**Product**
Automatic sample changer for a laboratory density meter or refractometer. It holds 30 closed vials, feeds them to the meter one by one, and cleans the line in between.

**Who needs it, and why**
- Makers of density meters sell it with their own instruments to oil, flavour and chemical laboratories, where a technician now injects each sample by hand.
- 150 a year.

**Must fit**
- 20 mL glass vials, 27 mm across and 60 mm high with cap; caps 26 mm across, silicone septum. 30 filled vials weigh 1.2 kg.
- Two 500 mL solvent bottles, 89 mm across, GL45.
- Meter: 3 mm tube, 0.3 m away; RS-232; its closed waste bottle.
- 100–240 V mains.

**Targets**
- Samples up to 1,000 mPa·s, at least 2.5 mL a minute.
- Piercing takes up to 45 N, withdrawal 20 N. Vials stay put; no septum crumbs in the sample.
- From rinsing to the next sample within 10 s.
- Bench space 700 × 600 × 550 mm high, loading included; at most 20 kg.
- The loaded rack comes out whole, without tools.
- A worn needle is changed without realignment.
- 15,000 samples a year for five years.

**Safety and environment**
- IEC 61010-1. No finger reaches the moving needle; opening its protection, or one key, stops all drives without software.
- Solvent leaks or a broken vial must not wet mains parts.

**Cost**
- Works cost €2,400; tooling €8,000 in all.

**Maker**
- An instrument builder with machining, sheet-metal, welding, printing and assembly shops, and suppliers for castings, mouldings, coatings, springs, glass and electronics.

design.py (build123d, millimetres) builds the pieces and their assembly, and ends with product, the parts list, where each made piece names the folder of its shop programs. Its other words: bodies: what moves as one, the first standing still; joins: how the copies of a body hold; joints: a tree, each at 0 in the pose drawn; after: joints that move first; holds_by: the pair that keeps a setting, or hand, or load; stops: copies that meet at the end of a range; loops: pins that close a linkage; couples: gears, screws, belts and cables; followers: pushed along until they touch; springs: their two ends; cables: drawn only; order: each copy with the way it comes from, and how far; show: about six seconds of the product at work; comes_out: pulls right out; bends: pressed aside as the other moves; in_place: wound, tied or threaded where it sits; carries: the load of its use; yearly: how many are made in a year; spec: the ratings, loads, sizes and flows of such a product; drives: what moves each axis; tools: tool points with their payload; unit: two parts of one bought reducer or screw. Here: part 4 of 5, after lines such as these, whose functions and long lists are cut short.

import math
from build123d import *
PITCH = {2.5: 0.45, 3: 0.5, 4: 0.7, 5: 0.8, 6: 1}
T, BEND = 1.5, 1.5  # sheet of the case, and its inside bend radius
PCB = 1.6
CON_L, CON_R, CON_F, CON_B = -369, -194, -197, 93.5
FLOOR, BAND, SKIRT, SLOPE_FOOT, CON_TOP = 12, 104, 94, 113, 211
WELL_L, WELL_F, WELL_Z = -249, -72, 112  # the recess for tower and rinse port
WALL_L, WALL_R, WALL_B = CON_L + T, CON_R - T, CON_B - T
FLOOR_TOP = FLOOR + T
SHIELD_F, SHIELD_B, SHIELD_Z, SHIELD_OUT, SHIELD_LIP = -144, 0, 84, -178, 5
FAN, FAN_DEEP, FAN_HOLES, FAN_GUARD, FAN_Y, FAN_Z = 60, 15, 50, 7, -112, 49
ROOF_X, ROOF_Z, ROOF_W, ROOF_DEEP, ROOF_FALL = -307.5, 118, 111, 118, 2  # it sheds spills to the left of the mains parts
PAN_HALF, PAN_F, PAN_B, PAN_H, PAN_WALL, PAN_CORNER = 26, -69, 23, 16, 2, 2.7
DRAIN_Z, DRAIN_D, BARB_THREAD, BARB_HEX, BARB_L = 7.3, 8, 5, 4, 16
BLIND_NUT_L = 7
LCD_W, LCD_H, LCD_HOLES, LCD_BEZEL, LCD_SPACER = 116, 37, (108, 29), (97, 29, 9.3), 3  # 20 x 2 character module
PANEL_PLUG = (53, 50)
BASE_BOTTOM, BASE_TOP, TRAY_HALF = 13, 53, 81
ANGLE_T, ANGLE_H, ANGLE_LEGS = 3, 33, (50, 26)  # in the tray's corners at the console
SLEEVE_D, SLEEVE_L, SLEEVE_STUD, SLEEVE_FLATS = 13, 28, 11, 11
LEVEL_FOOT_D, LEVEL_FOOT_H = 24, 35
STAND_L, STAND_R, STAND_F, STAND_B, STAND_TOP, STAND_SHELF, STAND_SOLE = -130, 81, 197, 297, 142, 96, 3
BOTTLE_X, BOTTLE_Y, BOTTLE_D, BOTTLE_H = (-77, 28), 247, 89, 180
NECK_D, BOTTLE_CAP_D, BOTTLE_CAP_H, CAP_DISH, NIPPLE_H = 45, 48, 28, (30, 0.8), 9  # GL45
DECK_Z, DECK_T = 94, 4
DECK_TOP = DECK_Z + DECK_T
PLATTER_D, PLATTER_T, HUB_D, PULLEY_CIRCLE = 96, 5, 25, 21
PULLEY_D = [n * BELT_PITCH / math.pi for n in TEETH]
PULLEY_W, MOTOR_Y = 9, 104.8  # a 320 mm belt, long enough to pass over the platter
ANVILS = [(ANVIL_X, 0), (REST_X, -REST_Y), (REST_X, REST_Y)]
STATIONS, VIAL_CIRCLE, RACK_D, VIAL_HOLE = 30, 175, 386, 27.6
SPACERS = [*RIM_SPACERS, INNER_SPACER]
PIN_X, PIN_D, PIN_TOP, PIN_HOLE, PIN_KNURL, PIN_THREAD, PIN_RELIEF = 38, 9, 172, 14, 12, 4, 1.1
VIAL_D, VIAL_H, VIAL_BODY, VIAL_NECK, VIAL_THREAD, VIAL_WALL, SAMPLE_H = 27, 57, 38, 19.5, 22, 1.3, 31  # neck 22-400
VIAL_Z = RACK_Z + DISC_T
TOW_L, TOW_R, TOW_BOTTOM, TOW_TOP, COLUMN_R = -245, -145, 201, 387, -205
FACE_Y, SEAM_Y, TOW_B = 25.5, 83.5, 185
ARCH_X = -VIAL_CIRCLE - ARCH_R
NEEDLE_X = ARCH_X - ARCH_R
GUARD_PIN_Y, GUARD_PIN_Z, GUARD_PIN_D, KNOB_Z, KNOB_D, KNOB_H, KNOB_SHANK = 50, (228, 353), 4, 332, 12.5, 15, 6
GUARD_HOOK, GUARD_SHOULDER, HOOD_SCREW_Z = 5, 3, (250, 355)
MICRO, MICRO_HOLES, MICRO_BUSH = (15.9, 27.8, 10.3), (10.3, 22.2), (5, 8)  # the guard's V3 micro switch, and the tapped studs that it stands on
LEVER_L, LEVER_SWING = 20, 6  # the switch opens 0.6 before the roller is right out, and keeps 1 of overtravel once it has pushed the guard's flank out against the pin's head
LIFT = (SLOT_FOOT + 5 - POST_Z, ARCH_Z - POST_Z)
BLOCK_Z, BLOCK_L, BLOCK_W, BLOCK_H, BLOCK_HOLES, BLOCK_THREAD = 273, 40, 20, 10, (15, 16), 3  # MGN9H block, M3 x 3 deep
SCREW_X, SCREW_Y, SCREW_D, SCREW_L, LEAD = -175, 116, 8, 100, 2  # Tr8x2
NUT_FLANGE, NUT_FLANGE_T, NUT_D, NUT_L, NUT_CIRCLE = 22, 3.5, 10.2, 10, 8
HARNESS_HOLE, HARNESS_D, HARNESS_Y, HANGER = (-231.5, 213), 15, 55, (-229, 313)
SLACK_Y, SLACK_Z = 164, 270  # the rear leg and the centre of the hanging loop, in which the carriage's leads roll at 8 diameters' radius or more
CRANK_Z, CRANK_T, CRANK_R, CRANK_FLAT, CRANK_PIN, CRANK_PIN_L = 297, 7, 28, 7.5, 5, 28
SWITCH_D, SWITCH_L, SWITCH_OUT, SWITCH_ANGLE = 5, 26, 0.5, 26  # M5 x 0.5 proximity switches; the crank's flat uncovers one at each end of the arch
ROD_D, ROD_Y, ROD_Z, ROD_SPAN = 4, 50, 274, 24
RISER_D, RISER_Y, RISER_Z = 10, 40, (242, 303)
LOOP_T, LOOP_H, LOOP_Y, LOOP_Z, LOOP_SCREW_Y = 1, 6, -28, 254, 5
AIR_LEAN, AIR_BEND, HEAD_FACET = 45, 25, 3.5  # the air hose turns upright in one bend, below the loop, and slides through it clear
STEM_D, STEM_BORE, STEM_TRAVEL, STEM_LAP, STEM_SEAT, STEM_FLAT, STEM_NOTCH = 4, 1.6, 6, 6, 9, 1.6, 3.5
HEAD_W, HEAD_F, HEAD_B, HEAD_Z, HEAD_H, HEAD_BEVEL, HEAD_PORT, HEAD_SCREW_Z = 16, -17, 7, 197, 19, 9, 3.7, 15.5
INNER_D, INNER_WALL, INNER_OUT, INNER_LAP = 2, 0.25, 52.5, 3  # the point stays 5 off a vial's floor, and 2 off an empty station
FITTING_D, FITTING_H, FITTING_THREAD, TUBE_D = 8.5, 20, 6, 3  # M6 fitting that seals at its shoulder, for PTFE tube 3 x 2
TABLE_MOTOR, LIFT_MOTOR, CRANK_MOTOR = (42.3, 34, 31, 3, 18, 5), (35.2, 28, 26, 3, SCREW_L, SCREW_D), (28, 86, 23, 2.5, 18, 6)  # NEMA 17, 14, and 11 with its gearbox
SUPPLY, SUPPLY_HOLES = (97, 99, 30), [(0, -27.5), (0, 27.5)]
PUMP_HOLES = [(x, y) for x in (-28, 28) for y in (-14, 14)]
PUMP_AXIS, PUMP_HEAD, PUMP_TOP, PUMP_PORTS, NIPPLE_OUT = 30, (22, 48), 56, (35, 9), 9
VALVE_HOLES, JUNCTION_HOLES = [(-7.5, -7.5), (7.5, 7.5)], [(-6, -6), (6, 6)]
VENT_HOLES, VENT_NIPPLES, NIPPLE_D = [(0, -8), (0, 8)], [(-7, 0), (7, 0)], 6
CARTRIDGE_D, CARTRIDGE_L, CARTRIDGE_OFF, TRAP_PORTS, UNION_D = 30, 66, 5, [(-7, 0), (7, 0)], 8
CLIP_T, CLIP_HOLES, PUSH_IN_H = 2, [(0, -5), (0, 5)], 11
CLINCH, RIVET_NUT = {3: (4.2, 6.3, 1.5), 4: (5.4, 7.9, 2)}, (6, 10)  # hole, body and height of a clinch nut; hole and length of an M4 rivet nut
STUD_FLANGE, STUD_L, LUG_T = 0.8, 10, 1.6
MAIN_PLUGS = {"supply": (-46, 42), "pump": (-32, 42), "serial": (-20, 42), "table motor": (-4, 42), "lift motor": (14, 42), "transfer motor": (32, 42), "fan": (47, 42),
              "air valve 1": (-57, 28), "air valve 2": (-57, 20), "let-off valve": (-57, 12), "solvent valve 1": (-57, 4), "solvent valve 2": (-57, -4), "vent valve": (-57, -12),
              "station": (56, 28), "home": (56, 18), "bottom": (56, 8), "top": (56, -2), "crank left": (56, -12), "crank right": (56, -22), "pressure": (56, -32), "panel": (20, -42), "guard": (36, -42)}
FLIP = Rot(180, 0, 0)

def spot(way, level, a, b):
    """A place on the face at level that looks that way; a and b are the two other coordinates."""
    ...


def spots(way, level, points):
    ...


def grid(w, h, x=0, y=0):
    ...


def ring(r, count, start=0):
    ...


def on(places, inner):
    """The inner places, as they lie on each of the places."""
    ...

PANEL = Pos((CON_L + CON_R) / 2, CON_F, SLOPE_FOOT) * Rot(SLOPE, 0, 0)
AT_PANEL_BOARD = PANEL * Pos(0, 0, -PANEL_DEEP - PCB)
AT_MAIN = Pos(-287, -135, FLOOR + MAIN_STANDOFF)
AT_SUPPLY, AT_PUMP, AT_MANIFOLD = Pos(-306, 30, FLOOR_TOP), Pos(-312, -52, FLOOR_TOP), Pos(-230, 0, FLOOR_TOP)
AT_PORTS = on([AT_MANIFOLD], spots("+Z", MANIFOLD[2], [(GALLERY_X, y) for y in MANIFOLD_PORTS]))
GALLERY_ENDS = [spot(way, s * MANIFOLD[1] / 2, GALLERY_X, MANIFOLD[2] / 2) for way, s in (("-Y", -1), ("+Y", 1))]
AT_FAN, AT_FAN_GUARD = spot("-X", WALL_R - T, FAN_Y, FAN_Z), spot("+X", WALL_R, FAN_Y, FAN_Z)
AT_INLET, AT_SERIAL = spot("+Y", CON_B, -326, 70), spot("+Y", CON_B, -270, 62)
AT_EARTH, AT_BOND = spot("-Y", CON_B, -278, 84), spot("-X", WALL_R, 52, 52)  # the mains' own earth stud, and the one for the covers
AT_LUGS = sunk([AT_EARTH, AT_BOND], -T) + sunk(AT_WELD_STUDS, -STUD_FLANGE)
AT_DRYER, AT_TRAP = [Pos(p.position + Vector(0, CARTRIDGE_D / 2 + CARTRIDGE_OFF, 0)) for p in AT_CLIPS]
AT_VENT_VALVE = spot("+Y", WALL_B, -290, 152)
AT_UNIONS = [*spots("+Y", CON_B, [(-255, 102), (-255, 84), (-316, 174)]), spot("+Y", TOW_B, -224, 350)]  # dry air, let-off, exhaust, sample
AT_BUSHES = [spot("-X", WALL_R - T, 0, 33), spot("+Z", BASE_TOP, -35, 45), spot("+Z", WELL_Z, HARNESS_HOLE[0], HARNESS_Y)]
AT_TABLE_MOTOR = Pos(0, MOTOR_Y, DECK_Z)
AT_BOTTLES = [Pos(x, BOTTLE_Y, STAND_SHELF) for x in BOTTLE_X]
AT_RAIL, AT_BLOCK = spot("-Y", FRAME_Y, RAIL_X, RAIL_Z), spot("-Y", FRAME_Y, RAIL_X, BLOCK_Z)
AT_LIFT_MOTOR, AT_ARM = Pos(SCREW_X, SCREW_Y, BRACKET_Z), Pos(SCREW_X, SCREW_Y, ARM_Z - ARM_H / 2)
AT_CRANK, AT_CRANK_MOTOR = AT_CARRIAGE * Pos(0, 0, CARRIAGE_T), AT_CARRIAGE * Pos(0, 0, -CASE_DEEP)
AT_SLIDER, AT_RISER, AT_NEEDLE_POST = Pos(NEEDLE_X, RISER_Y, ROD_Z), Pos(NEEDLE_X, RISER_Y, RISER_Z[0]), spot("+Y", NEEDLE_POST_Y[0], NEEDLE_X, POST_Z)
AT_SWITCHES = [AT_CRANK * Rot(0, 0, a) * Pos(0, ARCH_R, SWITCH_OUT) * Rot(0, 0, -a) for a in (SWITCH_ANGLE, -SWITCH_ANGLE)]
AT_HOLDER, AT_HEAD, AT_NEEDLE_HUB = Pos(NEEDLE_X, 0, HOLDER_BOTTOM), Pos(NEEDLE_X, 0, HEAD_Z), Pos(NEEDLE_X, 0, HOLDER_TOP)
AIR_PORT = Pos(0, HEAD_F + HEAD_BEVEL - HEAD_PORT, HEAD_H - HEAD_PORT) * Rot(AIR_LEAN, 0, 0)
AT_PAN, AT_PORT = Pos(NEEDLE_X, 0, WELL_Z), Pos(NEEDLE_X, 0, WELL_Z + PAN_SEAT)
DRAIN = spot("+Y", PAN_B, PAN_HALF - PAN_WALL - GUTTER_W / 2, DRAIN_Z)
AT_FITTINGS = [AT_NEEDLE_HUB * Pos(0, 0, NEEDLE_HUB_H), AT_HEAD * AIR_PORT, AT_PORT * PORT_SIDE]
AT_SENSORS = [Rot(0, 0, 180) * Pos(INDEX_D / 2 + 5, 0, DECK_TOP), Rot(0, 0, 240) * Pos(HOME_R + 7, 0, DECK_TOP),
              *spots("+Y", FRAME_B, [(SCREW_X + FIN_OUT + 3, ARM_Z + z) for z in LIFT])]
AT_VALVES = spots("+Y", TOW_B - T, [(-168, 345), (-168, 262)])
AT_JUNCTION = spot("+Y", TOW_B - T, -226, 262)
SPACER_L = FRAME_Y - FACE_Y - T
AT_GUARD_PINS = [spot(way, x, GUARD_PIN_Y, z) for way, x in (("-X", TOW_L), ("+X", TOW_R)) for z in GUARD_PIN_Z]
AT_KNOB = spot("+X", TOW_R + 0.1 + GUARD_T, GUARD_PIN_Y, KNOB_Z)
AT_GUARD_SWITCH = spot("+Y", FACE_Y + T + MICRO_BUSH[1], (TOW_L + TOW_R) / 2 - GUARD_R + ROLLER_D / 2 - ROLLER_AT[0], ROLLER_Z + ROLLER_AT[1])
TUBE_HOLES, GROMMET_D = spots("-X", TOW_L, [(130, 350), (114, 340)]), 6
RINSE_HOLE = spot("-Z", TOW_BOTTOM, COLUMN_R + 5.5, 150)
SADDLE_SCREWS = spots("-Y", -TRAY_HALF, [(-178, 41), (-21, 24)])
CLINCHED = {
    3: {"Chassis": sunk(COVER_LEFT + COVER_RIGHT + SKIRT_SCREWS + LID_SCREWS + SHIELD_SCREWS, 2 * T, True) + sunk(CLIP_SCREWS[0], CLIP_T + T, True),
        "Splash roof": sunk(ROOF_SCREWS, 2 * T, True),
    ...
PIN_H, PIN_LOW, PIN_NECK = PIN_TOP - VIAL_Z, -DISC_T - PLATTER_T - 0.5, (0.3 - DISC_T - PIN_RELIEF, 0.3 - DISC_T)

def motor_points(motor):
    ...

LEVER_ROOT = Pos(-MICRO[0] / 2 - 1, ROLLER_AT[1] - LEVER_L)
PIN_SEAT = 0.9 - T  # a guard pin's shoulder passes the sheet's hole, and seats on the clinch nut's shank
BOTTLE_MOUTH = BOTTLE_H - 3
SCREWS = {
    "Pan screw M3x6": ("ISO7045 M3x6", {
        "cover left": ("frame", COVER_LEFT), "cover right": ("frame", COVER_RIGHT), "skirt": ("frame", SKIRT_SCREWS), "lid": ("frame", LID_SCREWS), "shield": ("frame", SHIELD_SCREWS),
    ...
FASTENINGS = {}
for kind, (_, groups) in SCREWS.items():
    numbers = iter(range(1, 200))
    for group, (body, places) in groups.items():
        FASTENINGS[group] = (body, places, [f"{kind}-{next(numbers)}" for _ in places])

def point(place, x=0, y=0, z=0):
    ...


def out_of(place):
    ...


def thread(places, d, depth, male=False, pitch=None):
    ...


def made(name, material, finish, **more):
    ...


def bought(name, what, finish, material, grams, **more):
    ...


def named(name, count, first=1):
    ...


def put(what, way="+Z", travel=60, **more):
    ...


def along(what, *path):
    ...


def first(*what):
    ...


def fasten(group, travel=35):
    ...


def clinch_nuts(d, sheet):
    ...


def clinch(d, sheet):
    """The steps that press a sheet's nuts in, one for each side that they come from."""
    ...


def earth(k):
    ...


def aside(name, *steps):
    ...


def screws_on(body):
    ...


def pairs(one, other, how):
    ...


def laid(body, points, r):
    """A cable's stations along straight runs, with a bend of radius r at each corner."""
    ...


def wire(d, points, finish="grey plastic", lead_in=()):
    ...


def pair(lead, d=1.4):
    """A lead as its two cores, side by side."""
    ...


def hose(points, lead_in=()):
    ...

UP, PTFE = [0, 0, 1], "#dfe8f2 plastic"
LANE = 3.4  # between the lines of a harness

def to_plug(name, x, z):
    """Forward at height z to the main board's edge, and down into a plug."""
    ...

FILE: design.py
def down_column(i, j, y):
    """A lane from the tower's rear bay through the frame plate, and down the column into the console."""
    x, z, front = HARNESS_HOLE[0] + i * LANE, HARNESS_HOLE[1] + j * LANE, HARNESS_Y - j * LANE
    return [(x, y, z), (x, front, z), (x, front, WELL_Z - 18 + j * LANE)]


def tower_lead(name, d, i, j, start, lead_in=()):
    lane = down_column(i, j, start[-1][1])
    corners = dict.fromkeys(map(tuple, [*start, *lane]))
    return wire(d, [*corners, *to_plug(name, lane[-1][0], lane[-1][2])], lead_in=lead_in)


def bay_lead(name, i, j, start, y, z):
    """From a plug in the rear bay across to its lane, below or above the hanging loop."""
    return tower_lead(name, 2, i, j, [start, (start[0], y, start[2]), (start[0], y, z), (HARNESS_HOLE[0] + i * LANE, y, z)])


def lift_loop(name, d, i, j, start, inset=0):
    """From the carriage through a free loop, which rolls by half the lift's travel, and through the tie on the hanger to its lane. With an inset it lies inside the other loops."""
    (x, front, _), back, high = start[-1], SLACK_Y - inset, CRANK_Z + 10 - inset
    half_round = [["frame", [x, front, SLACK_Z], [0, 0, -1]], ["frame", [x, (front + back) / 2, SLACK_Z - (back - front) / 2], [0, 1, 0]]]
    loop = [*laid("carriage", [*start, (x, front, CRANK_Z)], 3.4 * d), *half_round]
    return tower_lead(name, d, i, j, [(x, back, SLACK_Z), (x, back, high), (HARNESS_HOLE[0] + i * LANE, SCREW_Y + 10 + inset, high)], loop)


def guard_lead(i, j):
    """From the guard switch down the column; it has slack, so that its plug is reached with the front cover drawn off."""
    start, (x, y, z) = point(AT_GUARD_SWITCH, 0, MICRO[1] / 2 + 14, MICRO[2] / 2), down_column(i, j, 0)[-1]
    return wire(1.4, [start, (*start[:2], start[2] - 8), (COLUMN_R - 9, y, start[2] - 22), (x, y, WELL_Z + 12), (x, y, z), *to_plug("guard", x, z)])


def table_lead(name, d, k, start, tray):
    """Down through the tray's bush, and through the wall into the console."""
    (x, y, _), (wall, wall_y, wall_z), side = point(AT_BUSHES[1]), point(AT_BUSHES[0]), k * LANE
    rise = wall - 13 - side
    return wire(d, [*start, (x + side, y, start[-1][2]), *tray, (rise, wall_y, wall_z + side), (rise, wall_y, 68 + side), *to_plug(name, rise, 68 + side)])


def barrier_lead(name, k, place):
    (x, y, z), behind, side = point(place, 20, 0, 10.5), (-74 + k * LANE / 2, MOTOR_Y + 9), k * LANE
    (left, _, high), (right, _, low), front = point(SADDLE_SCREWS[0]), point(SADDLE_SCREWS[1]), T + 8 - TRAY_HALF
    bush, wall = point(AT_BUSHES[1]), WALL_R + 6 + ANGLE_T
    start = [point(place, 7, 0, 10.5), (x, y, z), *([(behind[0], y + 20, z)] if k > 0 else []), (*behind, z), (*behind, DECK_Z - 16)]
    tray = [(bush[0] + side, bush[1], low + side), (right + 25, front, low + side), (right - 25, front, low + side), (left + 50, front + ANGLE_T, high + side), (wall, front + ANGLE_T, high + side),
            (wall, 0, point(AT_BUSHES[0])[2] + side)]
    return table_lead(name, 2, k, start, tray)


def over(start, end, z, d=3, finish="grey plastic"):
    return wire(d, [start, (*start[:2], z), (*end[:2], z), end], finish)


def valve_lead(k, name):
    (x, y, z), lane = point(AT_PORTS[k], -4, 0, 42), point(AT_PORTS[k], -18 - k * LANE)[0]
    return wire(2, [(x, y, z), (lane, y, z), *to_plug(name, lane, z)])


def air_line(k, j, y):
    """From an air valve up the column to the rear bay."""
    outlet, lane = point(AT_PORTS[k], -10.5, 0, 16), down_column(-1, j, y)[::-1]
    return [outlet, (*outlet[:2], lane[0][2]), *lane]


def into_tower(hole):
    """Down beside the tower's left wall, and in one bend into a grommet."""
    return [point(hole, -11, -18, 4 * TUBE_D), point(hole, z=4 * TUBE_D)]


def bottle_line(k, *arc):
    (x, y, z), inlet = point(AT_BOTTLES[k], z=BOTTLE_H + NIPPLE_H), point(AT_VALVES[k], z=12)
    return hose([point(AT_VALVES[k], z=18), inlet], [["frame", [x, y, STAND_SHELF + 8], UP], ["frame", [x, y, z], UP], *[["frame", *station] for station in arc]])


def mains(start, end, finish):
    return wire(2.4, [start, (start[0], start[1] - 25, start[2]), (*end[:2], start[2]), end], finish)


TERMINALS = [point(AT_SUPPLY, x, 7 - SUPPLY[1] / 2, 19) for x in (-25, -15, -5, 12)]  # L, N, earth, 24 V
INLET_TABS = [point(AT_INLET, x, 0, -26) for x in (-12, -2, 8)]
EARTH_TABS, BOND_TABS, WELL_TABS, COVER_TABS, LID_TABS = [[point(p, x, 0, LUG_T) for x in (-11, 11)] for p in AT_LUGS]
VACUUM_OUT, VACUUM_IN, AIR_OUT, AIR_IN = [point(AT_PUMP, x, y, PUMP_TOP + NIPPLE_OUT) for x, y in grid(*[2 * v for v in PUMP_PORTS])]
DRYER_OUT = point(AT_DRYER, z=-CARTRIDGE_L / 2 - 6)
TRAP_OUT, TRAP_IN = [point(AT_TRAP, x, y, CARTRIDGE_L / 2 + NIPPLE_OUT) for x, y in TRAP_PORTS]
VENT_COMMON, VENT_PUMP = point(AT_VENT_VALVE, *VENT_NIPPLES[1], 12), point(AT_VENT_VALVE, -21, 0, -9)
PRESSURE_IN, DRY_IN, DRY_OUT = [point(p, z=PUSH_IN_H) for p in on([AT_MANIFOLD], GALLERY_ENDS) + AT_PORTS[4:]]
DRY_UNION, LET_OFF, EXHAUST, SAMPLE_OUT = [point(p, z=-12) for p in AT_UNIONS]
BEFORE_ROOF, UNDER_ROOF, BOND_X = WALL_B - ROOF_DEEP - 10, ROOF_Z - 10, (WELL_L - 21, CON_L + 14)  # leads from above pass round the roof's front edge
LET_OFF_VALVE = point(AT_PORTS[2], -10.5, 0, 16)
SAMPLE_FITTING, AIR_FITTING, RINSE_FITTING = [point(p, z=FITTING_H) for p in AT_FITTINGS]
AIR_UPRIGHT = point(Pos(AIR_FITTING), 0, AIR_BEND * (math.cos(math.radians(AIR_LEAN)) - 1), AIR_BEND * math.sin(math.radians(AIR_LEAN)))
AIR_HOLE = point(TUBE_HOLES[1])
RINSE_X, RINSE_Y, _ = point(RINSE_HOLE)
TO_WASTE = [(-95, STAND_B + 8, 110), (-95, STAND_B + 8, 20)]  # to the air space of the meter's closed waste bottle
EARTH = "#7fae2b plastic"

# Mains: inlet with switch and fuse -> supply, 100-240 V, 0.8 A; earth -> the chassis' stud -> supply. A second stud bonds well, lid and cover, on bare metal.
# 24 V, 3.2 A from the supply -> main board, fused: fan, valves and the 5 V converter; and through the stop relay and a soft start, the three stepper drivers and the pump.
# 5 V, 1 A from the converter: processor, stop latch, serial driver, key board, display, light barriers, crank switches, pressure sensor.
# Table motor: driver A1, 1 A; station and home barriers: processor inputs. Their three leads run through the tray.
# Lift motor: driver A2, 0.8 A; transfer motor: driver A3, 0.67 A; bottom and top barriers, both crank switches: processor inputs; solvent valves: MOSFETs Q2 and Q3. All run up the column.
# The left crank switch alone means port, the right one alone vial, and both the arch between: so the crank is homed the right way, and its side is checked before the lift goes down.
# Vent valve: MOSFET Q1; let-off valve: Q4; air valves: Q5 and Q6; fan: Q7; pump: Q8; pressure sensor: analogue input. Each has a lead of its own in the console.
# The stop key has its own core in the panel lead, and the guard switch lies in series with it, on a lead up the column; only the guard holds that switch closed.
# The key, a lifted guard, a broken core or a loose plug clears a latch, which drops the relay. The processor can arm it anew only while that core is whole.
# The processor reads the motor rail back, so that a welded relay shows, and vents the vial. The meter is linked by the serial socket.
LEADS = [
    mains(INLET_TABS[0], TERMINALS[0], "brown plastic"), mains(INLET_TABS[1], TERMINALS[1], "blue plastic"), mains(EARTH_TABS[1], TERMINALS[2], EARTH),
    wire(2.4, [INLET_TABS[2], point(AT_INLET, 8, 0, -40), point(AT_EARTH, -11, 0, 40), EARTH_TABS[0]], EARTH),
    *[wire(2.4, [start, (x, *start[1:]), (x, BEFORE_ROOF, UNDER_ROOF), (x, BEFORE_ROOF, end[2]), (x, *end[1:]), end], EARTH) for start, x, end in zip(BOND_TABS, BOND_X, (WELL_TABS[0], COVER_TABS[0]))],
    wire(2.4, [WELL_TABS[1], (*LID_TABS[1][:2], WELL_TABS[1][2]), LID_TABS[1]], EARTH),
    over(TERMINALS[3], point(AT_MAIN, *MAIN_PLUGS["supply"], PCB + 7), 104, 3.5, "red plastic"),
    wire(3, [point(AT_SERIAL, z=-9), point(AT_SERIAL, z=-30), point(AT_SERIAL, 15, 0, -70), *to_plug("serial", point(AT_SERIAL, 15)[0], point(AT_SERIAL)[2])]),
    wire(4, [point(AT_PANEL_BOARD, *PANEL_PLUG, -7), point(AT_PANEL_BOARD, *PANEL_PLUG, -30), *to_plug("panel", 0, 55)[1:]]),
    wire(2, [point(AT_PORTS[3], z=26), point(AT_PORTS[3], z=35), point(AT_PORTS[3], 16, 0, 35), *to_plug("pressure", *point(AT_PORTS[3], 16, 0, 35)[::2])]),
    barrier_lead("station", -1, AT_SENSORS[0]), barrier_lead("home", 1, AT_SENSORS[1]),
    bay_lead("bottom", 1.35, 1, point(AT_SENSORS[2], 4.5, 0, 12), SCREW_Y + 23, HARNESS_HOLE[1] + LANE), bay_lead("top", 0.75, 1, point(AT_SENSORS[3], 4.5, 0, 12), SCREW_Y + 26, HARNESS_HOLE[1] + LANE),
    *[lift_loop(f"crank {side}", 3.5, i, 1, [point(p, z=-SWITCH_L), point(p, z=-SWITCH_L - back), (ARCH_X - out, point(p, z=-SWITCH_L - back)[1], CRANK_Z + up)])  # three cores in each sheath
      for side, p, i, back, out, up in zip(("left", "right"), AT_SWITCHES, (-0.05, -1.1), (12, 16), (18, 22), (6, 10))],
    *pair(wire(2, [point(AT_PUMP, 0, -15.5, PUMP_AXIS), point(AT_PUMP, 0, -28, PUMP_AXIS), *to_plug("pump", 0, FLOOR_TOP + PUMP_AXIS)[1:]])),
    *pair(wire(2, [point(AT_VENT_VALVE, z=-42), *[(point(AT_VENT_VALVE)[0], BEFORE_ROOF, z) for z in (point(AT_VENT_VALVE)[2], UNDER_ROOF)], *to_plug("vent valve", 0, UNDER_ROOF)[1:]])),
    *pair(over(point(AT_FAN, 22, -FAN / 2, 8), point(AT_MAIN, *MAIN_PLUGS["fan"], PCB + 7), 88, 2)),
    *pair(guard_lead(0.4, 1.8)),
    *[core for k, name in enumerate(("air valve 1", "air valve 2", "let-off valve")) for core in pair(valve_lead(k, name))],
    *[core for k, (plug, run) in enumerate(((-10, -26), (10, 38))) for core in pair(bay_lead(f"solvent valve {k + 1}", k, -1, point(AT_VALVES[k], 0, plug, -31), *point(AT_VALVES[k], 0, run, -31)[1:]))],
    # A stepper has a twisted pair for each of its two phases.
    *pair(table_lead("table motor", 3, 0, [point(AT_TABLE_MOTOR, -TABLE_MOTOR[0] / 2 - x, 0, 5 - TABLE_MOTOR[1]) for x in (5, 21)], [point(AT_BUSHES[1], z=-20), (-115, -22, 33), (-160, 0, 33)]), 1.8),
    *pair(tower_lead("lift motor", 3, 1, 0, [(SCREW_X - LIFT_MOTOR[0] / 2 - 5, SCREW_Y, HARNESS_HOLE[1])]), 1.8),
    *pair(lift_loop("transfer motor", 3, 0, 0, [point(AT_CRANK_MOTOR, x, CRANK_MOTOR[0] / 2 + 2.5, z) for x, z in ((0, 8.5 - CRANK_MOTOR[1]), (0, -27), (-21, -27))], inset=4), 1.8),
]

# Clean air: dryer -> the manifold's rear gallery -> the pump's right head -> the front gallery, with air valve 1, the let-off valve, the sensor and the relief valve. No vapour of the waste gets there.
# The let-off valve is open at rest, so the right head runs unloaded; it is shut only while air valve 1 is open. The relief valve keeps pump and vial within 1.5 bar.
# Waste air: the meter's closed waste bottle -> trap -> vent valve, which at rest opens it to the outside; switched, -> the pump's left head -> exhaust hose. Air and solvent valves are shut at rest.
# Sample: the needle is in the vial, air valve 1 is open and the let-off valve shut. Air goes down the outer needle, and drives the sample up the inner one, through the meter to the vented bottle.
# The sensor stops the pump short of the relief valve; if no pressure comes, the station is empty. Once the cell is full the pump stops, the let-off valve opens, and then air valve 1 shuts: the sample stands still.
# Rinse: the air head seals the port, a solvent valve opens, and only then the vent valve is switched, so the port's pressure only falls. The vacuum draws solvent down the port, up the needle and through the meter.
# Purge, after each solvent and with the vacuum still on: the solvent valve shuts, air valve 1 opens and the let-off valve shuts. For 5 s, some 30 fillings of the hose, dry air blows hose, air head and outer needle out into the port.
# Drain and dry: the purge goes on, and air valve 2 adds air from the dryer through the solvent's way. Air valve 1 shuts last, when the vacuum has gone, so nothing is drawn back up the outer needle.
TUBES = [
    hose([*into_tower(TUBE_HOLES[0]), point(TUBE_HOLES[0], z=-21), SAMPLE_OUT],
         [["needle", SAMPLE_FITTING, UP], ["carriage", [-226, 6, 380], [-0.1, 0.2, 1]], ["carriage", [-234, 35, 412], [-0.3, 1, 0]]]),
    hose([*into_tower(TUBE_HOLES[1]), (HARNESS_HOLE[0] - LANE, *AIR_HOLE[1:]), *air_line(0, 0, AIR_HOLE[1])[::-1]],
         [["needle", AIR_FITTING, out_of(AIR_PORT)], ["needle", AIR_UPRIGHT, UP], ["riser", [*AIR_UPRIGHT[:2], LOOP_Z + LOOP_H / 2], UP], ["carriage", [-238, 8, 368], [-0.1, 0.2, 1]],
          ["carriage", [-240, 35, 413], [-0.2, 1, 0]]]),
    hose([*air_line(1, -1, SCREW_Y + 26), point(AT_JUNCTION, z=SCREW_Y + 26 - TOW_B + T), point(AT_JUNCTION, z=-23)]),
    bottle_line(0, ([-113, 240, 338], [-0.85, 0, 0.5]), ([-146, 236, 348], [-1, -0.3, 0])),
    bottle_line(1, ([7, 240, 321], [-0.65, 0, 0.75]), ([-58, 240, 348], [-1, 0, 0]), ([-118, 240, 324], [-0.75, 0, -0.65]), ([-156, 232, 281], [-0.6, -0.4, -0.7])),
    hose([point(AT_VALVES[0], -19, 0, -9), (*point(AT_JUNCTION, z=-10)[:2], point(AT_VALVES[0])[2]), point(AT_JUNCTION, 0, -17, -10)]),
    hose([point(AT_VALVES[1], -19, 0, -9), point(AT_JUNCTION, 17, 0, -10)]),
    hose([point(AT_JUNCTION, 0, 17, -10), point(AT_JUNCTION, 0, 30, -10), (RINSE_X, RINSE_Y, TOW_BOTTOM + 14), (RINSE_X, RINSE_Y, WELL_Z + PAN_H + 4), (RINSE_X, WELL_F + 22, WELL_Z + PAN_H + 4),
          (NEEDLE_X, WELL_F + 22, RINSE_FITTING[2]), RINSE_FITTING]),
    hose(TO_WASTE, [["frame", TRAP_IN, UP], ["frame", [-226, 150, 136], [-0.2, 1, 0.15]], ["frame", [-224, 240, 146], [0.4, 1, 0.1]], ["frame", [-145, STAND_B + 8, 155], [1, 0.2, 0]]]),
    hose([TRAP_OUT, (*TRAP_OUT[:2], VENT_COMMON[2] - 25), (WELL_L, VENT_COMMON[1] + 16, VENT_COMMON[2]), (VENT_COMMON[0], VENT_COMMON[1] + 16, VENT_COMMON[2]), VENT_COMMON]),
    hose([VENT_PUMP, (VACUUM_IN[0], *VENT_PUMP[1:]), (*VACUUM_IN[:2], VENT_PUMP[2]), VACUUM_IN]),
    hose([VACUUM_OUT, (*VACUUM_OUT[:2], EXHAUST[2]), (EXHAUST[0], BEFORE_ROOF, EXHAUST[2]), EXHAUST]),
    hose([point(AT_UNIONS[2], z=14), point(AT_UNIONS[2], z=40), *[(EXHAUST[0], STAND_B, z) for z in (60, 20)]]),  # to the laboratory's fume extraction
    hose([DRYER_OUT, (*DRYER_OUT[:2], DRY_UNION[2]), point(AT_UNIONS[0], -40, 0, 28), point(AT_UNIONS[0], z=28), point(AT_UNIONS[0], z=14)]),
    hose([DRY_UNION, (DRY_UNION[0], DRY_IN[1] + 13, DRY_UNION[2]), (DRY_IN[0], DRY_IN[1] + 13, DRY_IN[2]), DRY_IN]),
    hose([DRY_OUT, (*DRY_OUT[:2], SHIELD_Z - 4), (*AIR_IN[:2], BAND - 4), AIR_IN]),
    hose([AIR_OUT, (*AIR_OUT[:2], SKIRT - 4), (PRESSURE_IN[0], PRESSURE_IN[1] - 20, SKIRT - 4), (PRESSURE_IN[0], PRESSURE_IN[1] - 20, PRESSURE_IN[2]), PRESSURE_IN]),
    hose([LET_OFF_VALVE, (*LET_OFF_VALVE[:2], LET_OFF[2]), (LET_OFF[0], LET_OFF_VALVE[1] + 30, LET_OFF[2]), LET_OFF]),
    wire(DRAIN_D, [point(AT_PAN * DRAIN, z=BARB_HEX), point(AT_PAN * DRAIN, z=CON_B), (TOW_L, TOW_B + 30, 45), (EXHAUST[0] + 25, STAND_B - DRAIN_D, 20)], PTFE),  # the pan's drain falls to an open can behind the machine
]

WHITE, DARK, STEEL, DC01, SS303, SS304, ALU = "#dcd9dc paint", "#2a2c3c paint", "stainless steel", "steel DC01", "stainless steel 303", "stainless steel 304", "aluminium 6061-T6"
TABLE_UNIT = "stepper motor NEMA 17, 42 x 34, 1.8 deg, 24 V 1 A, 0.28 N m"
LIFT_UNIT = "stepper motor NEMA 14, 35 x 28, 24 V 0.8 A, 0.12 N m, with lead screw Tr8x2 and flange nut"
CRANK_UNIT = "geared stepper motor NEMA 11, 28 x 51, 24 V 0.67 A, 0.12 N m, with planetary gearbox 27:1 for 3 N m and keyed 6 mm shaft"
RAIL_UNIT, KEY_UNIT = "miniature ball slide MGN9H, rail 115 long", "key switch 12 x 12 with cap 22 x 15"
GUARD_UNIT = "micro switch V3, sealed, light force, 0.3 N at its short roller lever, with plug, normally open, gold contacts 30 V 0.1 A"  # a stiffer one bends the guard's flank aside
VIAL_UNIT = "glass screw vial 20 mL, 27 x 57, filled with a sample"
VIALS, SAMPLES, CAPS = named("Vial", STATIONS), named("Sample", STATIONS), ["Pierced cap-1", *named("Vial cap", STATIONS - 1)]
CAP_THREAD = thread([Pos()], VIAL_THREAD, 9, pitch=3)
KNOB_OUT = 360 * (KNOB_SHANK + 0.5) / PITCH[3]
KEY_COPIES = named("Key", 7) + ["Stop key-1", "Start key-1"]
RAIL_COPIES, NORMAL = FASTENINGS["rail"][2], out_of(PANEL)


def motor_threads(motor):
    return thread(spots("+Z", 0, motor_points(motor)), motor[3], 5)


product = {
    "name": "Multiple sample changer, 30 vials",
    "yearly": 150,
    "pieces": {
        **made("Chassis", DC01, DARK), **made("Console cover", DC01, WHITE), **made("Lid ledge", DC01, WHITE), **made("Lid", DC01, WHITE), **made("Well", DC01, WHITE),
        **made("Drip pan", ALU, "aluminium"), **made("Column gasket", "foam", "grey rubber"),  # closed-cell silicone foam, self-adhesive
        **made("Drip shield", DC01, DARK), **made("Splash roof", DC01, "zinc steel"), **made("Membrane", "PET", "clear"), **made("Overlay", "PET", "#27365e plastic"),
        **made("Key board", "FR4", "green"), **made("Main board", "FR4", "green"),
        **made("Manifold", ALU, "aluminium"), **made("Tray", DC01, DARK), **made("Corner angle", "mild steel S235", DARK), **made("Slot cover", SS304, STEEL), **made("Side tube", "mild steel S235", DARK),
        **made("Post", SS303, STEEL, threads=thread([FLIP], 6, 12)), **made("Foot sleeve", SS303, STEEL, threads=thread([Pos(0, 0, SLEEVE_L + SLEEVE_STUD)], 6, SLEEVE_STUD - 2, True)),
        **made("Bottle stand", DC01, WHITE), **made("Bottle shelf", DC01, WHITE),
        **made("Deck", ALU, "aluminium"), **made("Belt guard", DC01, "zinc steel"), **made("Housing", ALU, "aluminium"), **made("Spindle", SS303, STEEL),
        **made("Platter", ALU, "aluminium", threads=thread([Pos(PIN_X, 0, PLATTER_T)], PIN_THREAD, PLATTER_T)), **made("Index disc", SS304, STEEL), **made("Anvil", "acetal (POM)", "white plastic"),
        **made("Bottom disc", "aluminium 5052-H32", "aluminium"), **made("Middle disc", "aluminium 5052-H32", "aluminium"), **made("Top disc", "aluminium 5052-H32", "aluminium"),
        **made("Lower spacer", ALU, "aluminium"), **made("Upper spacer", ALU, "aluminium"), **made("Centre pillar", SS303, STEEL),
        **made("Rack pin", SS303, STEEL, threads=thread([Pos(0, 0, PIN_NECK[0])], PIN_THREAD, PIN_NECK[0] - PIN_LOW, True)), **made("Handle", SS304, STEEL), **made("Ferrule", SS303, STEEL),
        **made("Frame plate", ALU, "black paint"), **made("Leg stay", ALU, "aluminium"),
        **made("Face plate", DC01, WHITE), **made("Tongue", DC01, WHITE), **made("Front hood", DC01, WHITE), **made("Rear hood", DC01, WHITE),
        **made("Tower back", DC01, WHITE), **made("Guard", "PC", "clear"), **made("Stripper post", SS304, STEEL), **made("Stripper", SS304, STEEL), **made("Rinse port", "stainless steel 316", STEEL),
        **made("Motor bracket", "mild steel S235", "zinc steel"), **made("Nut arm", ALU, "aluminium"), **made("Carriage", ALU, "black paint"),
        **made("Crank housing", ALU, "aluminium"), **made("Crank", "free-cutting steel 11SMnPb30", "blackened steel"),
        **made("Rod ear", ALU, "aluminium"), **made("Slider", "phosphor bronze", "bronze"), **made("Riser", "stainless steel 420", STEEL), **made("Needle post", "stainless steel 420", STEEL), **made("Holder", "brass C360", "nickel"),
        **made("Guide tube", "brass C260", "brass"), **made("Guide strip", SS304, STEEL), **made("Tube loop", SS304, STEEL), **made("Needle hub", "stainless steel 316", STEEL), **made("Stem", "stainless steel 316", STEEL),
        **made("Air head", "stainless steel 316", STEEL), **made("Inner needle", "stainless steel 316", STEEL), **made("Needle point", "stainless steel 316", STEEL),
        **made("Outer needle", "stainless steel 316", STEEL), **made("Needle spring", SS304, STEEL),
        **bought("Display", "character LCD module 20 x 2, 5 V, I2C on its own board, green backlight", "#4fa83c plastic", "glass", 60, threads=thread(spots("-Z", 0, grid(*LCD_HOLES)), 3, LCD_SPACER + PCB)),
        **bought("Key", KEY_UNIT, "#aeb4c6 plastic", "ABS", 2), **bought("Stop key", KEY_UNIT, "#f5924a plastic", "ABS", 2), **bought("Start key", KEY_UNIT, "#2fa68c plastic", "ABS", 2),
        **bought("Power supply", "enclosed power supply 100-240 V in, 24 V 3.2 A 75 W out", "aluminium", "aluminium", 300, threads=thread(spots("-Z", 0, SUPPLY_HOLES), 3, 6)),
        **bought("Mains inlet", "IEC C14 inlet with two-pole switch and fuse T2A, 250 V", "black plastic", "PA6", 35),
        **bought("Serial socket", "D-sub 9 panel socket, RS-232", "nickel", "steel", 8),
        **bought("Earth lug", "earth terminal M4 with two push-on tabs and toothed washer", "tin", "copper", 1.5),
        **bought("Fan", "fan 60 x 15, 24 V 1.5 W", "black plastic", "PBT-GF30", 40),
        **bought("Fan guard", "finger guard for a 60 mm fan", "black plastic", "ABS", 9),
        **bought("Pump", "twin-head diaphragm pump 24 V 12 W, brushless, PTFE-coated, heads apart, -0.7 to 1.5 bar, push-in ports, on rubber mounts", "grey plastic", "PPS-GF40", 400, threads=thread(spots("-Z", 0, PUMP_HOLES), 3, 6)),
        **bought("Air valve", "solenoid valve 2/2, normally shut, direct acting, FFKM seat, 24 V 1.5 W, M5 banjo and push-in port", "black plastic", "brass", 40, threads=thread([Pos()], 5, 4.5, True)),
        **bought("Let-off valve", "solenoid valve 2/2, normally open, direct acting, FFKM seat, 24 V 1.5 W, M5 banjo and push-in port", "black plastic", "brass", 40, threads=thread([Pos()], 5, 4.5, True)),
        **bought("Pressure sensor", "pressure sensor -1 to 2 bar, 5 V, M5", STEEL, "stainless steel", 18, threads=thread([Pos()], 5, 4.5, True)),
        **bought("Relief valve", "relief valve 1.4 bar, full flow at 1.5 bar, M5", "brass", "brass", 10, threads=thread([Pos()], 5, 4.5, True)),
        **bought("Push-in fitting", "push-in fitting M5 for 3 mm tube, with sealing ring", "nickel", "brass", 3, threads=thread([Pos()], 5, 4.5, True)),
        **bought("Solvent valve", "PTFE solenoid valve 2/2, normally shut, 24 V 2.5 W, with M3 inserts", "white plastic", "PTFE", 70, threads=thread(spots("+Z", 0, VALVE_HOLES), 3, 6)),
        **bought("Vent valve", "PTFE solenoid valve 3/2, 24 V 2.5 W, with M3 inserts", "white plastic", "PTFE", 75, threads=thread(spots("+Z", 0, VENT_HOLES), 3, 6)),
        **bought("Junction", "PTFE four-way tube junction, with M3 inserts", "white plastic", "PTFE", 16, threads=thread(spots("+Z", 0, JUNCTION_HOLES), 3, 6)),
        **bought("Cartridge clip", "spring clip for 30 mm pipe", "grey plastic", "PA6", 5),
        **bought("Desiccant cartridge", "silica gel air dryer 30 x 66, with intake filter and push-in port", "#7fa6d6 plastic", "PP", 45), **bought("Liquid trap", "catch pot 30 x 66, glass jar with two push-in ports in its screw lid", "clear", "glass", 30),
        **bought("Bulkhead union", "bulkhead union M8x1 for 3 mm tube", "white plastic", "PTFE", 4, threads=thread([Pos()], UNION_D, 12, True, 1)),
        **bought("Union nut", "lock nut M8x1 for a bulkhead union", "white plastic", "PA6", 1, threads=thread([Pos(0, 0, 3)], UNION_D, 3, pitch=1)),
        **bought("Tube fitting", "compression fitting M6 for 3 mm tube, sealing at its shoulder", "#e6e2da plastic", "PTFE", 2, threads=thread([Pos()], 6, FITTING_THREAD, True)),
        **bought("Hose barb", "hose barb M6 for 8 x 6 hose, with PTFE sealing ring", STEEL, "stainless steel", 3, threads=thread([Pos()], 6, BARB_THREAD, True)),
        **bought("Blind nut", "blind self-clinching nut M3, closed end", "zinc steel", "steel", 0.6, threads=thread([Pos(0, 0, -0.9) * FLIP], 3, BLIND_NUT_L - 1)),
        **bought("Corner sealant", "polysulfide seam sealant, solvent-proof", "grey rubber", "rubber", 1),
        **bought("Cable bush", "snap bushing for a 14 mm hole", "black plastic", "PA6", 0.7), **bought("Harness bush", "snap bushing for an 18 mm hole", "black plastic", "PA6", 1),
        **bought("Cable saddle", "cable saddle with M3 insert", "white plastic", "PA6", 1.5, threads=thread([FLIP], 3, 5.5)),
        **bought("Rubber foot", "rubber foot 18 x 12 with M4 stud", "black rubber", "rubber", 5, threads=thread([Pos()], 4, 6, True)),
        **bought("Levelling foot", "levelling foot 24 with M6 stem", STEEL, "stainless steel", 28, threads=thread([Pos(0, 0, LEVEL_FOOT_H)], 6, LEVEL_FOOT_H - 8, True)),
        **bought("Bottle", "amber laboratory bottle 500 mL, GL45", "#1f1206 plastic", "glass", 330, threads=thread([Pos(0, 0, BOTTLE_MOUTH)], NECK_D, 22, True, 4)),
        **bought("Bottle cap", "screw cap GL45 with an M6 port", "#1b3fb0 plastic", "PP", 12, threads=thread([Pos()], NECK_D, 22, pitch=4) + thread([Pos(0, 0, 3)], 6, 6)),
        **bought("Tube nipple", "PTFE tube nipple M6, vented", PTFE, "PTFE", 0.6, threads=thread([Pos(0, 0, 6)], 6, 6, True)), **bought("Tag ring", "split ring 32 x 1", STEEL, "stainless steel", 0.6),
        **bought("Tag", "key tag with label window", "white plastic", "PP", 3),
        **bought("Vial", VIAL_UNIT, "clear", "glass", 17, threads=thread([Pos(0, 0, VIAL_H)], VIAL_THREAD, 9, True, 3)),
        **bought("Vial cap", "screw cap 22 with a silicone septum, PTFE-faced", "white plastic", "PP", 2.6, threads=CAP_THREAD),
        **bought("Pierced cap", "screw cap 22 with a silicone septum, PTFE-faced, used", "white plastic", "PP", 2.6, threads=CAP_THREAD),
        **bought("Sample", VIAL_UNIT, "#b9a21e plastic", "oil", 12, prop=True),
        **bought("Wave washer", "wave spring washer 15 x 20", "blackened steel", "spring steel", 0.5), **bought("Circlip", "circlip DIN 471 15 x 1", "blackened steel", "spring steel", 0.7, flexible=True),
        **bought("Crank circlip", "circlip DIN 471 12 x 1", "blackened steel", "spring steel", 0.5, flexible=True),
        **bought("Table pulley", "timing pulley 2GT, 90 teeth, bore 25", "aluminium", "aluminium", 50),
        **bought("Motor pulley", "timing pulley 2GT, 15 teeth, bore 5", "aluminium", "aluminium", 4, threads=thread([spot("+X", PULLEY_D[0] / 2 + 2, 0, -2.5)], 3, 4.2)),
        **bought("Belt", "timing belt 2GT, 320 x 6", "black rubber", "rubber", 3),
        **bought("Table stator", TABLE_UNIT, "blackened steel", "steel", 180, threads=motor_threads(TABLE_MOTOR)), **bought("Table rotor", TABLE_UNIT, "steel", "steel", 50),
        **bought("Lift stator", LIFT_UNIT, "blackened steel", "steel", 105, threads=motor_threads(LIFT_MOTOR)), **bought("Lead screw", LIFT_UNIT, STEEL, "steel", 64),
        **bought("Lead nut", LIFT_UNIT, "brass", "brass", 12, threads=thread(spots("+Z", 0, ring(NUT_CIRCLE, 2)), 3, NUT_FLANGE_T)),
        **bought("Transfer stator", CRANK_UNIT, "blackened steel", "steel", 230, threads=motor_threads(CRANK_MOTOR)), **bought("Transfer rotor", CRANK_UNIT, "steel", "steel", 85),
        **bought("Rail", RAIL_UNIT, "steel", "steel", 44), **bought("Rail block", RAIL_UNIT, "steel", "steel", 26, threads=thread(spots("+Z", BLOCK_H, grid(*BLOCK_HOLES)), 3, BLOCK_THREAD)),
        **bought("Cross rod", "hardened and ground shaft 4 x 88", "steel", "bearing steel 100Cr6", 8.7), **bought("Ball bush", "linear ball bush LM4UU, 4 x 8 x 12, sealed and greased", "steel", "bearing steel 100Cr6", 2),
        **bought("Light barrier", "fork light barrier 5 V, slot 3 mm, with plug", "black plastic", "PC", 2),
        **bought("Proximity switch", "inductive proximity switch M5x0.5, 5 V, range 1.5 mm, with a PUR lead for flexing at 7.5 d", STEEL, "stainless steel", 3, threads=thread([Pos()], SWITCH_D, SWITCH_L - 6, True, 0.5)),
        **bought("Grommet", "rubber grommet for a 6 mm hole", "white rubber", "rubber", 0.2), "Switch nut": {"bought": "ISO4035 M5x0.5"},
        **bought("Hex spacer", "hexagon spacer M3 x 55, male-female", "nickel", "brass", 12, threads=thread([Pos()], 3, 6, True) + thread([Pos(0, 0, SPACER_L)], 3, 8)),
        **bought("Guard pin", "shoulder screw 4 x 3, M3", STEEL, "stainless steel", 1, threads=thread([Pos(0, 0, PIN_SEAT)], 3, 3, True)),
        **bought("Knob", "thumb screw M3 x 6", "black plastic", "PA6", 2.5, threads=thread([Pos()], 3, KNOB_SHANK, True)),
        **bought("Rivet nut", "blind rivet nut M4, knurled, flush head", "zinc steel", "steel", 1.2, threads=thread([Pos(0, 0, RIVET_NUT[1])], 4, RIVET_NUT[1])),  # its bulge is not drawn
        **bought("Weld stud", "weld stud ISO 13918 PT M4 x 10", "steel", "mild steel S235", 1, threads=thread([Pos(0, 0, STUD_L)], 4, STUD_L - STUD_FLANGE - 0.6, True)),
        **bought("Tapped stud", "weld stud ISO 13918 IT 5 x 8, tapped M3", "steel", "mild steel S235", 1, threads=thread([Pos(0, 0, MICRO_BUSH[1])], 3, 5)),
        **bought("Guard switch", GUARD_UNIT, "black plastic", "PBT-GF30", 7), **bought("Switch lever", GUARD_UNIT, STEEL, "stainless steel", 1),
        **bought("Cable tie", "cable tie 2.5 wide", "black plastic", "PA6", 0.2), **bought("Motor tie", "cable tie 2.5 wide, 140 long", "black plastic", "PA6", 0.3),
        "Head seal": {"bought": "ORING 2x1", "material": "rubber FKM"}, "Port seal": {"bought": "ORING 8x1.5", "material": "rubber FKM"},
        "Bearing outer ring": {"bought": "BEARING 6002"}, "Bearing inner ring": {"bought": "BEARING 6002"}, "Crank pin": {"bought": "ISO2338 5x28"},
        "Crank bearing outer ring": {"bought": "BEARING 6801"}, "Crank bearing inner ring": {"bought": "BEARING 6801"},
        "Panel standoff": {"bought": "STANDOFF M3x16"}, "Board standoff": {"bought": "STANDOFF M3x8"}, "Clinch nut M3": {"bought": "CLINCH M3"}, "Clinch nut M4": {"bought": "CLINCH M4"},
        "Nut M3": {"bought": "ISO4032 M3"}, "Earth stud": {"bought": "STUD M4x12"},
        "Earth nut": {"bought": "ISO4032 M4"}, "Lock nut": {"bought": "ISO4032 M6"}, "Washer": {"bought": "ISO7089 M3", "finish": STEEL}, "Rubber pad": {"bought": "FOOT 8x3"},
        **{kind: {"bought": standard, "finish": "blackened steel" if kind.startswith("Black") else STEEL} for kind, (standard, _) in SCREWS.items()},
    },
    "bodies": {
        "frame": ["Chassis-1"],
        "table": ["Spindle-1", "Wave washer-1", "Circlip-1", "Platter-1", "Table pulley-1", "Index disc-1", "Bottom disc-1", "Middle disc-1", "Top disc-1", "Centre pillar-1", "Rack pin-1", "Handle-1",
                  *named("Bearing inner ring", 2), *named("Ferrule", 2), *named("Lower spacer", len(SPACERS)), *named("Upper spacer", len(SPACERS)), *VIALS, *SAMPLES, *CAPS, *screws_on("table")],
        "table rotor": ["Table rotor-1", "Motor pulley-1", *screws_on("table rotor")],
        "lead screw": ["Lead screw-1"],
        "carriage": ["Carriage-1", "Rail block-1", "Nut arm-1", "Lead nut-1", "Crank housing-1", "Transfer stator-1", "Motor tie-1", *named("Crank bearing outer ring", 2), *named("Proximity switch", 2), *named("Switch nut", 2),
                     *named("Rod ear", 2), *named("Cross rod", 2), *screws_on("carriage")],
        "crank": ["Transfer rotor-1", "Crank-1", "Crank pin-1", "Crank circlip-1", *named("Crank bearing inner ring", 2)],
        "slider": ["Slider-1", *named("Ball bush", 4)],
        "riser": ["Riser-1", "Needle post-1", "Holder-1", "Guide tube-1", "Guide strip-1", "Tube loop-1", "Needle spring-1", *screws_on("riser")],
        "needle": ["Needle hub-1", "Stem-1", "Air head-1", "Head seal-1", "Inner needle-1", "Needle point-1", "Outer needle-1", *named("Tube fitting", 2), *screws_on("needle")],
        "knob": ["Knob-1"], "guard": ["Guard-1"], "switch lever": ["Switch lever-1"],
    },
    "joins": [
        ["Face plate-1", "Front hood-1", "weld"], ["Tower back-1", "Rear hood-1", "weld"],  # TIG corner seams, ground flush
        ["Lid ledge-1", "Console cover-1", "weld"], *pairs(named("Corner angle", 2), "Tray-1", "weld"),  # spot welds; four through each angle's long leg
        *pairs(named("Tapped stud", 2), "Face plate-1", "weld"), *pairs(named("Blind nut", 2), "Well-1", "press"), *pairs(["Column gasket-1", "Corner sealant-1"], "Well-1", "glue"),
        ["Stem-1", "Needle hub-1", "solder"], ["Inner needle-1", "Stem-1", "solder"], ["Needle point-1", "Inner needle-1", "solder"], ["Outer needle-1", "Air head-1", "solder"],  # silver-brazed by torch
        *pairs(["Bearing inner ring-2", "Crank bearing inner ring-1", "Crank housing-1"], ["Spindle-1", "Crank-1", "Carriage-1"], "glue"),  # retaining compound, medium
        ["Guide tube-1", "Holder-1", "glue"], ["Transfer rotor-1", "Crank-1", "glue"],  # retaining compound, medium; at the crank it takes up the play of shaft and key
        ["Membrane-1", "Console cover-1", "glue"], ["Overlay-1", "Membrane-1", "glue"], *pairs(KEY_COPIES, "Key board-1", "solder"),
        *pairs(named("Panel standoff", 4), "Console cover-1", "press"), *pairs(named("Board standoff", 4), "Chassis-1", "press"),
        *[[nut, f"{sheet}-1", "press"] for d, seats in CLINCHED.items() for sheet in seats for nut in clinch_nuts(d, sheet)],
        *pairs(named("Earth stud", 2), "Chassis-1", "press"), *pairs(named("Weld stud", 3), ["Well-1", "Console cover-1", "Lid-1"], "weld"),
        *pairs([*named("Cable bush", 2), "Harness bush-1"], ["Chassis-1", "Tray-1", "Well-1"], "snap"), *pairs(named("Rivet nut", 4), "Side tube-1", "crimp"),
        ["Cable tie-1", "Hex spacer-7", "tie"], ["Motor tie-1", "Transfer stator-1", "tie"], ["Head seal-1", "Air head-1", "press"],
        ["Port seal-1", "Rinse port-1", "press"],  # the O-ring is drawn at its free size
        ["Desiccant cartridge-1", "Cartridge clip-1", "clamp"], ["Liquid trap-1", "Cartridge clip-2", "clamp"],
        *pairs(named("Rubber pad", 2), "Bottle stand-1", "glue"), *pairs(named("Rubber pad", 2, 3), "Frame plate-1", "glue"),
        *pairs(named("Bottle", 2), "Bottle shelf-1", "rests"),
        *pairs(named("Tag ring", 2), named("Bottle cap", 2), "rests"), *pairs(named("Tag", 2), named("Tag ring", 2), "linked"),
        *pairs(named("Bearing outer ring", 2), "Housing-1", "press"), ["Platter-1", "Spindle-1", "press"],
        *pairs(named("Crank bearing outer ring", 2), "Crank housing-1", "press"),
        *pairs(named("Ball bush", 4), "Slider-1", "glue"),  # retaining compound, medium; it cures with the bushes lined up on the two rods
        *pairs(VIALS, "Bottom disc-1", "rests"),
        ["Crank pin-1", "Crank-1", "press"], *pairs(named("Cross rod", 2), "Rod ear-1", "press"), *pairs(named("Cross rod", 2), "Rod ear-2", "press"),
    ],
    "joints": [
        {"name": "table", "type": "hinge", "on": "frame", "moves": "table", "at": [0, 0, DECK_TOP], "axis": UP},
        {"name": "table rotor", "type": "hinge", "on": "frame", "moves": "table rotor", "at": point(AT_TABLE_MOTOR), "axis": UP},
        {"name": "lift", "type": "slide", "on": "frame", "moves": "carriage", "at": point(AT_BLOCK), "axis": UP, "range": list(LIFT)},
        {"name": "lead screw", "type": "hinge", "on": "frame", "moves": "lead screw", "at": point(AT_LIFT_MOTOR), "axis": UP},
        {"name": "transfer", "type": "hinge", "on": "carriage", "moves": "crank", "at": point(AT_CRANK), "axis": [0, 1, 0], "range": [0, 180], "after": {"lift": LIFT[1]}},
        {"name": "cross slide", "type": "slide", "on": "carriage", "moves": "slider", "at": [NEEDLE_X, ROD_Y, ROD_Z], "axis": [1, 0, 0]},
        {"name": "rise", "type": "slide", "on": "slider", "moves": "riser", "at": point(AT_SLIDER), "axis": UP},
        {"name": "yield", "type": "slide", "on": "riser", "moves": "needle", "at": point(AT_HOLDER), "axis": UP, "range": [0, STEM_TRAVEL]},
        {"name": "knob", "type": "screw", "on": "frame", "moves": "knob", "at": point(AT_KNOB), "axis": out_of(AT_KNOB), "pitch": PITCH[3], "range": [0, KNOB_OUT], "comes_out": True},
        {"name": "guard", "type": "slide", "on": "frame", "moves": "guard", "at": point(AT_GUARD_PINS[0]), "axis": UP, "range": [0, GUARD_HOOK], "after": {"knob": KNOB_OUT}, "holds_by": "hand"},  # its weight keeps it in its hooks; lifted, it is drawn off forward
        {"name": "switch lever", "type": "hinge", "on": "frame", "moves": "switch lever", "at": point(AT_GUARD_SWITCH * LEVER_ROOT, z=MICRO[2] / 2), "axis": out_of(AT_GUARD_SWITCH), "range": [0, LEVER_SWING]},
    ],
    "stops": [{"joint": "yield", "at": 0, "between": ["Needle hub-1", "Holder-1"]}, {"joint": "yield", "at": STEM_TRAVEL, "between": ["Air head-1", "Guide tube-1"]},
              *[{"joint": "guard", "at": end, "between": ["Guard-1", "Guard pin-1"]} for end in (0, GUARD_HOOK)]],
    "loops": [{"between": ["riser", "crank"], "at": [NEEDLE_X, RISER_Y, CRANK_Z], "axis": [0, 1, 0]}],
    "couples": [
        {"follows": "table rotor", "drive": "table", "between": ["Motor pulley-1", "Table pulley-1"], "belt": "Belt-1"},
        {"follows": "lead screw", "drive": "lift", "ratio": -360 / LEAD, "between": ["Lead screw-1", "Lead nut-1"], "unit": True},
    ],
    "springs": [{"copy": "Needle spring-1", "from": ["needle", point(AT_HEAD, z=HEAD_H)], "to": ["riser", point(AT_HOLDER)]}],
    "followers": [{"joint": "yield", "between": ["Air head-1", "Rinse port-1", CAPS[0]], "toward": -1}, {"joint": "switch lever", "between": ["Switch lever-1", "Guard-1"], "toward": 1}],
    "bends": [["Port seal-1", "Air head-1"]],
    "drives": [
        {"joint": "table", "by": ["Table stator-1", "Table rotor-1"], "rated": 1.0, "peak": 1.6, "speed": 30},
        {"joint": "lift", "by": ["Lift stator-1", "Lead screw-1"], "rated": 60, "peak": 110, "speed": 25},
        {"joint": "transfer", "by": ["Transfer stator-1", "Transfer rotor-1"], "rated": 1.8, "peak": 2.6, "speed": 90},  # 0.12 N m x 27 x 0.8; the lift's 60 and 110 N ask 1.4 and 2.5 N m
    ],
    "tools": [{"on": "Needle point-1", "at": point(AT_HEAD, z=-INNER_OUT), "payload_kg": 0.02}, {"on": "Bottom disc-1", "at": [0, 0, VIAL_Z], "payload_kg": 1.2}],
    "cables": LEADS + TUBES,
    "order": [  # clinch parts go in, and seams are welded, before a sheet is coated; leads and tubes are laid as their parts come
        first("Chassis-1"), *clinch(3, "Chassis"), *clinch(4, "Chassis"), put(named("Board standoff", 4), "-Z"), *earth(1), *earth(2),
        along("Fan-1", (-6, 0, 0), (0, 0, 110)), put("Fan guard-1", "+X", 40), fasten("fan"), put(named("Nut M3", 4), "-X", 15), put(named("Rubber foot", 2), "-Z"), put("Cable bush-1", "-X"),
        aside("side tube", first("Side tube-1"), put(named("Rivet nut", 2), "-X", 20), put(named("Rivet nut", 2, 3), travel=20)),
        aside("base", first("Tray-1"), *clinch(3, "Tray"), put(named("Corner angle", 2), "-Z"), put("Cable bush-2"), put(named("Cable saddle", 2), "-Z"), fasten("left saddle"), fasten("right saddle"),
              put("@side tube", "+X"), fasten("tube"), put(named("Post", 3)), put(named("Foot sleeve", 3), "-Z", 80), put(named("Lock nut", 3), "-Z"), put(named("Levelling foot", 3), "-Z")),
        put("@base", "+X"), fasten("tray"), put("Slot cover-1", travel=20), fasten("slot cover", 15), put("Drip shield-1", "+X", 30), fasten("shield"),
        aside("manifold", first("Manifold-1"), put([*named("Air valve", 2), "Let-off valve-1"]), put("Pressure sensor-1"), put("Push-in fitting-1", "-Y"), put("Push-in fitting-2", "+Y"), put("Push-in fitting-3"), put("Relief valve-1", "-X")),
        put("@manifold", travel=220), fasten("manifold"), put(["Power supply-1", "Pump-1"], travel=220), fasten("floor"), put("Main board-1", travel=220), fasten("main board"),
        put(["Mains inlet-1", "Serial socket-1", *named("Bulkhead union", 3)], "+Y"), fasten("sockets"), put(named("Nut M3", 4, 5) + named("Union nut", 3), "-Y", 30),
        aside("roof", first("Splash roof-1"), *clinch(3, "Splash roof")), along("@roof", (0, -16, 0), (0, 0, 110)), fasten("roof"), put("Vent valve-1", "-Y"), fasten("vent valve"),
        aside("spindle", first("Platter-1"), put("Table pulley-1", "-Z", 80), put("Index disc-1", "-Z", 80), fasten("pulley"), put("Spindle-1", "-Z", 80)),  # pressed in last, the spindle swells the hub into the pulley's bore
        aside("table motor", first("Table stator-1", "Table rotor-1"), put("Motor pulley-1"), fasten("motor pulley")),
        aside("deck", first("Deck-1"), put("Housing-1", "-Z"), fasten("housing"), put(["Bearing outer ring-1", "Bearing inner ring-1"], "-Z"), put(["Bearing outer ring-2", "Bearing inner ring-2"]),
              put("@spindle", travel=80), put("Wave washer-1", "-Z"), put("Circlip-1", "-Z"), put("@table motor", "-Z"), fasten("table motor"),
              {"put": ["Belt-1"], "in_place": "wound"},  # looped over the platter
              put("Light barrier-1", "-X", 30), put("Light barrier-2", [-0.5, -0.866, 0], 30), fasten("table sensors"), put(named("Anvil", len(ANVILS))), fasten("anvil"), put("Belt guard-1"), fasten("belt guard")),
        put("@deck", travel=80), fasten("deck"),
        aside("pan", first("Drip pan-1"), put("Hose barb-1", "+Y", 20)),
        aside("well", first("Well-1"), put(named("Blind nut", 2), "-Z", 12), *clinch(4, "Well"), *earth(3), {"put": ["Corner sealant-1"], "in_place": "poured"}, put("Harness bush-1"), put("Column gasket-1"),
              put("@pan", travel=110), put("Rinse port-1"), put("Port seal-1"), put(named("Washer", 2, 5), travel=70), fasten("port"), put("Tube fitting-3", "-Y", 15)),
        put("@well", travel=130), fasten("skirt"),
        aside("lid of the rack", first("Top disc-1"), put(named("Ferrule", 2)), put("Handle-1"), fasten("handle")),
        aside("rack", first("Bottom disc-1"), put(named("Lower spacer", len(SPACERS))), fasten("rack lower"), put("Middle disc-1"), put([*named("Upper spacer", len(SPACERS)), "Centre pillar-1"]),
              put("@lid of the rack"), fasten("rack upper", 45), put(VIALS + SAMPLES), put(CAPS)),
        aside("slider", first("Slider-1"), put(named("Ball bush", 2), "-X", 20), put(named("Ball bush", 2, 3), "+X", 20)),
        aside("cross slide", first("Rod ear-1"), put(named("Cross rod", 2), "+X", 100), put("@slider", "+X", 100), put("Rod ear-2", "+X"), put("Riser-1", travel=80), put("Needle post-1", "-Y"), fasten("riser", 15)),
        aside("crank", first("Crank-1"), put("Crank pin-1", "-Y", 30)),
        aside("crank housing", first("Crank housing-1"), *[put([f"Crank bearing outer ring-{k}", f"Crank bearing inner ring-{k}"], way, 20) for k, way in ((1, "-Y"), (2, "+Y"))]),
        aside("carriage", first("Carriage-1"), put(named("Proximity switch", 2), "+Y"), put(named("Switch nut", 2), "+Y"), put("@crank housing", "+Y")),  # bonded on the bench, with two pins through the screw holes
        aside("lift drive", first("Lift stator-1", "Lead screw-1", "Lead nut-1"), put("Motor bracket-1", travel=170), put(named("Washer", 4, 9), travel=20), fasten("lift motor"),
              put("Nut arm-1", travel=110), fasten("nut")),
        aside("face", first("Face plate-1"), put(named("Tapped stud", 2), "+Y", 20)),
        aside("front cover", first("Front hood-1"), *clinch(3, "Front hood"), put("@face", "-Y"), put(named("Guard pin", 2), "-X", 20), put(named("Guard pin", 2, 3), "+X", 20), put("Stripper post-1", "+X", 20), fasten("stripper post"),
              along(["Guard switch-1", "Switch lever-1"], (3, 0, 0), (0, 60, 0)), fasten("guard switch", 60)),
        aside("rear cover", first("Rear hood-1"), put("Tower back-1", "+Y"), put([*named("Solvent valve", 2), "Junction-1"], "-Y", 110), fasten("valves"), put("Bulkhead union-4", "+Y"), put("Union nut-4", "-Y", 30),
              put(named("Grommet", 2), "-X", 20), put("Grommet-3", "-Z", 20)),
        aside("needle", first("Stem-1"), put("Needle hub-1"), put("Inner needle-1", "-Z", 20), put("Needle point-1", "-Z", 20)),  # brazed in a jig that clocks the two flats
        aside("air head", first("Air head-1"), put("Outer needle-1", "-Z", 20), put("Head seal-1", travel=20), put("Tube fitting-2", out_of(AIR_PORT), 30)),
        aside("needle head", first("Holder-1"), put("Guide tube-1", "-Z", 20), put("Guide strip-1", "-Y"), fasten("guide"), put("Tube loop-1", "-Y"), fasten("loop left"), fasten("loop right"),
              put("@needle", travel=160), put("Needle spring-1", "-Z", 110), put("@air head", "-Z", 80), fasten("head", 15), put("Tube fitting-1")),

        aside("tower", first("Frame plate-1"), put(named("Rubber pad", 2, 3), "-Y", 20), put(["Rail-1", "Rail block-1"], "-Y"), put(RAIL_COPIES[:1] + RAIL_COPIES[4:], "-Y"),
              put(RAIL_COPIES[1:4], "-Y", aside={"Rail block-1": [0, 0, LIFT[1]]}), put("@carriage", "-Y", 100), fasten("block"),
              put("@lift drive", "+Y", 80), fasten("bracket"), fasten("arm"), put(named("Light barrier", 2, 3), "+Y"), fasten("lift sensors"),
              put("@crank", "-Y", 30), put("Crank circlip-1", "+Y", 30), put(["Transfer stator-1", "Transfer rotor-1"], "+Y"), fasten("crank motor"), put("@cross slide", "-Y"), fasten("ears", 45),
              {"put": ["Motor tie-1"], "in_place": "tied"}, put("Hex spacer-7", "+Y"), put("Cable tie-1", "+Y", 20), put(named("Hex spacer", 6), "-Y"), put("Tongue-1", "-Y"), fasten("tongue"), put("@front cover", "-Y", 100), put(named("Washer", 4), "-Y", 20), fasten("face"),
              put("@rear cover", "+Y", 120), fasten("hood left"), fasten("hood right"), put("@needle head", "-Y"), fasten("holder", 15)),
        put("@tower", travel=220), fasten("leg"), fasten("tie"),
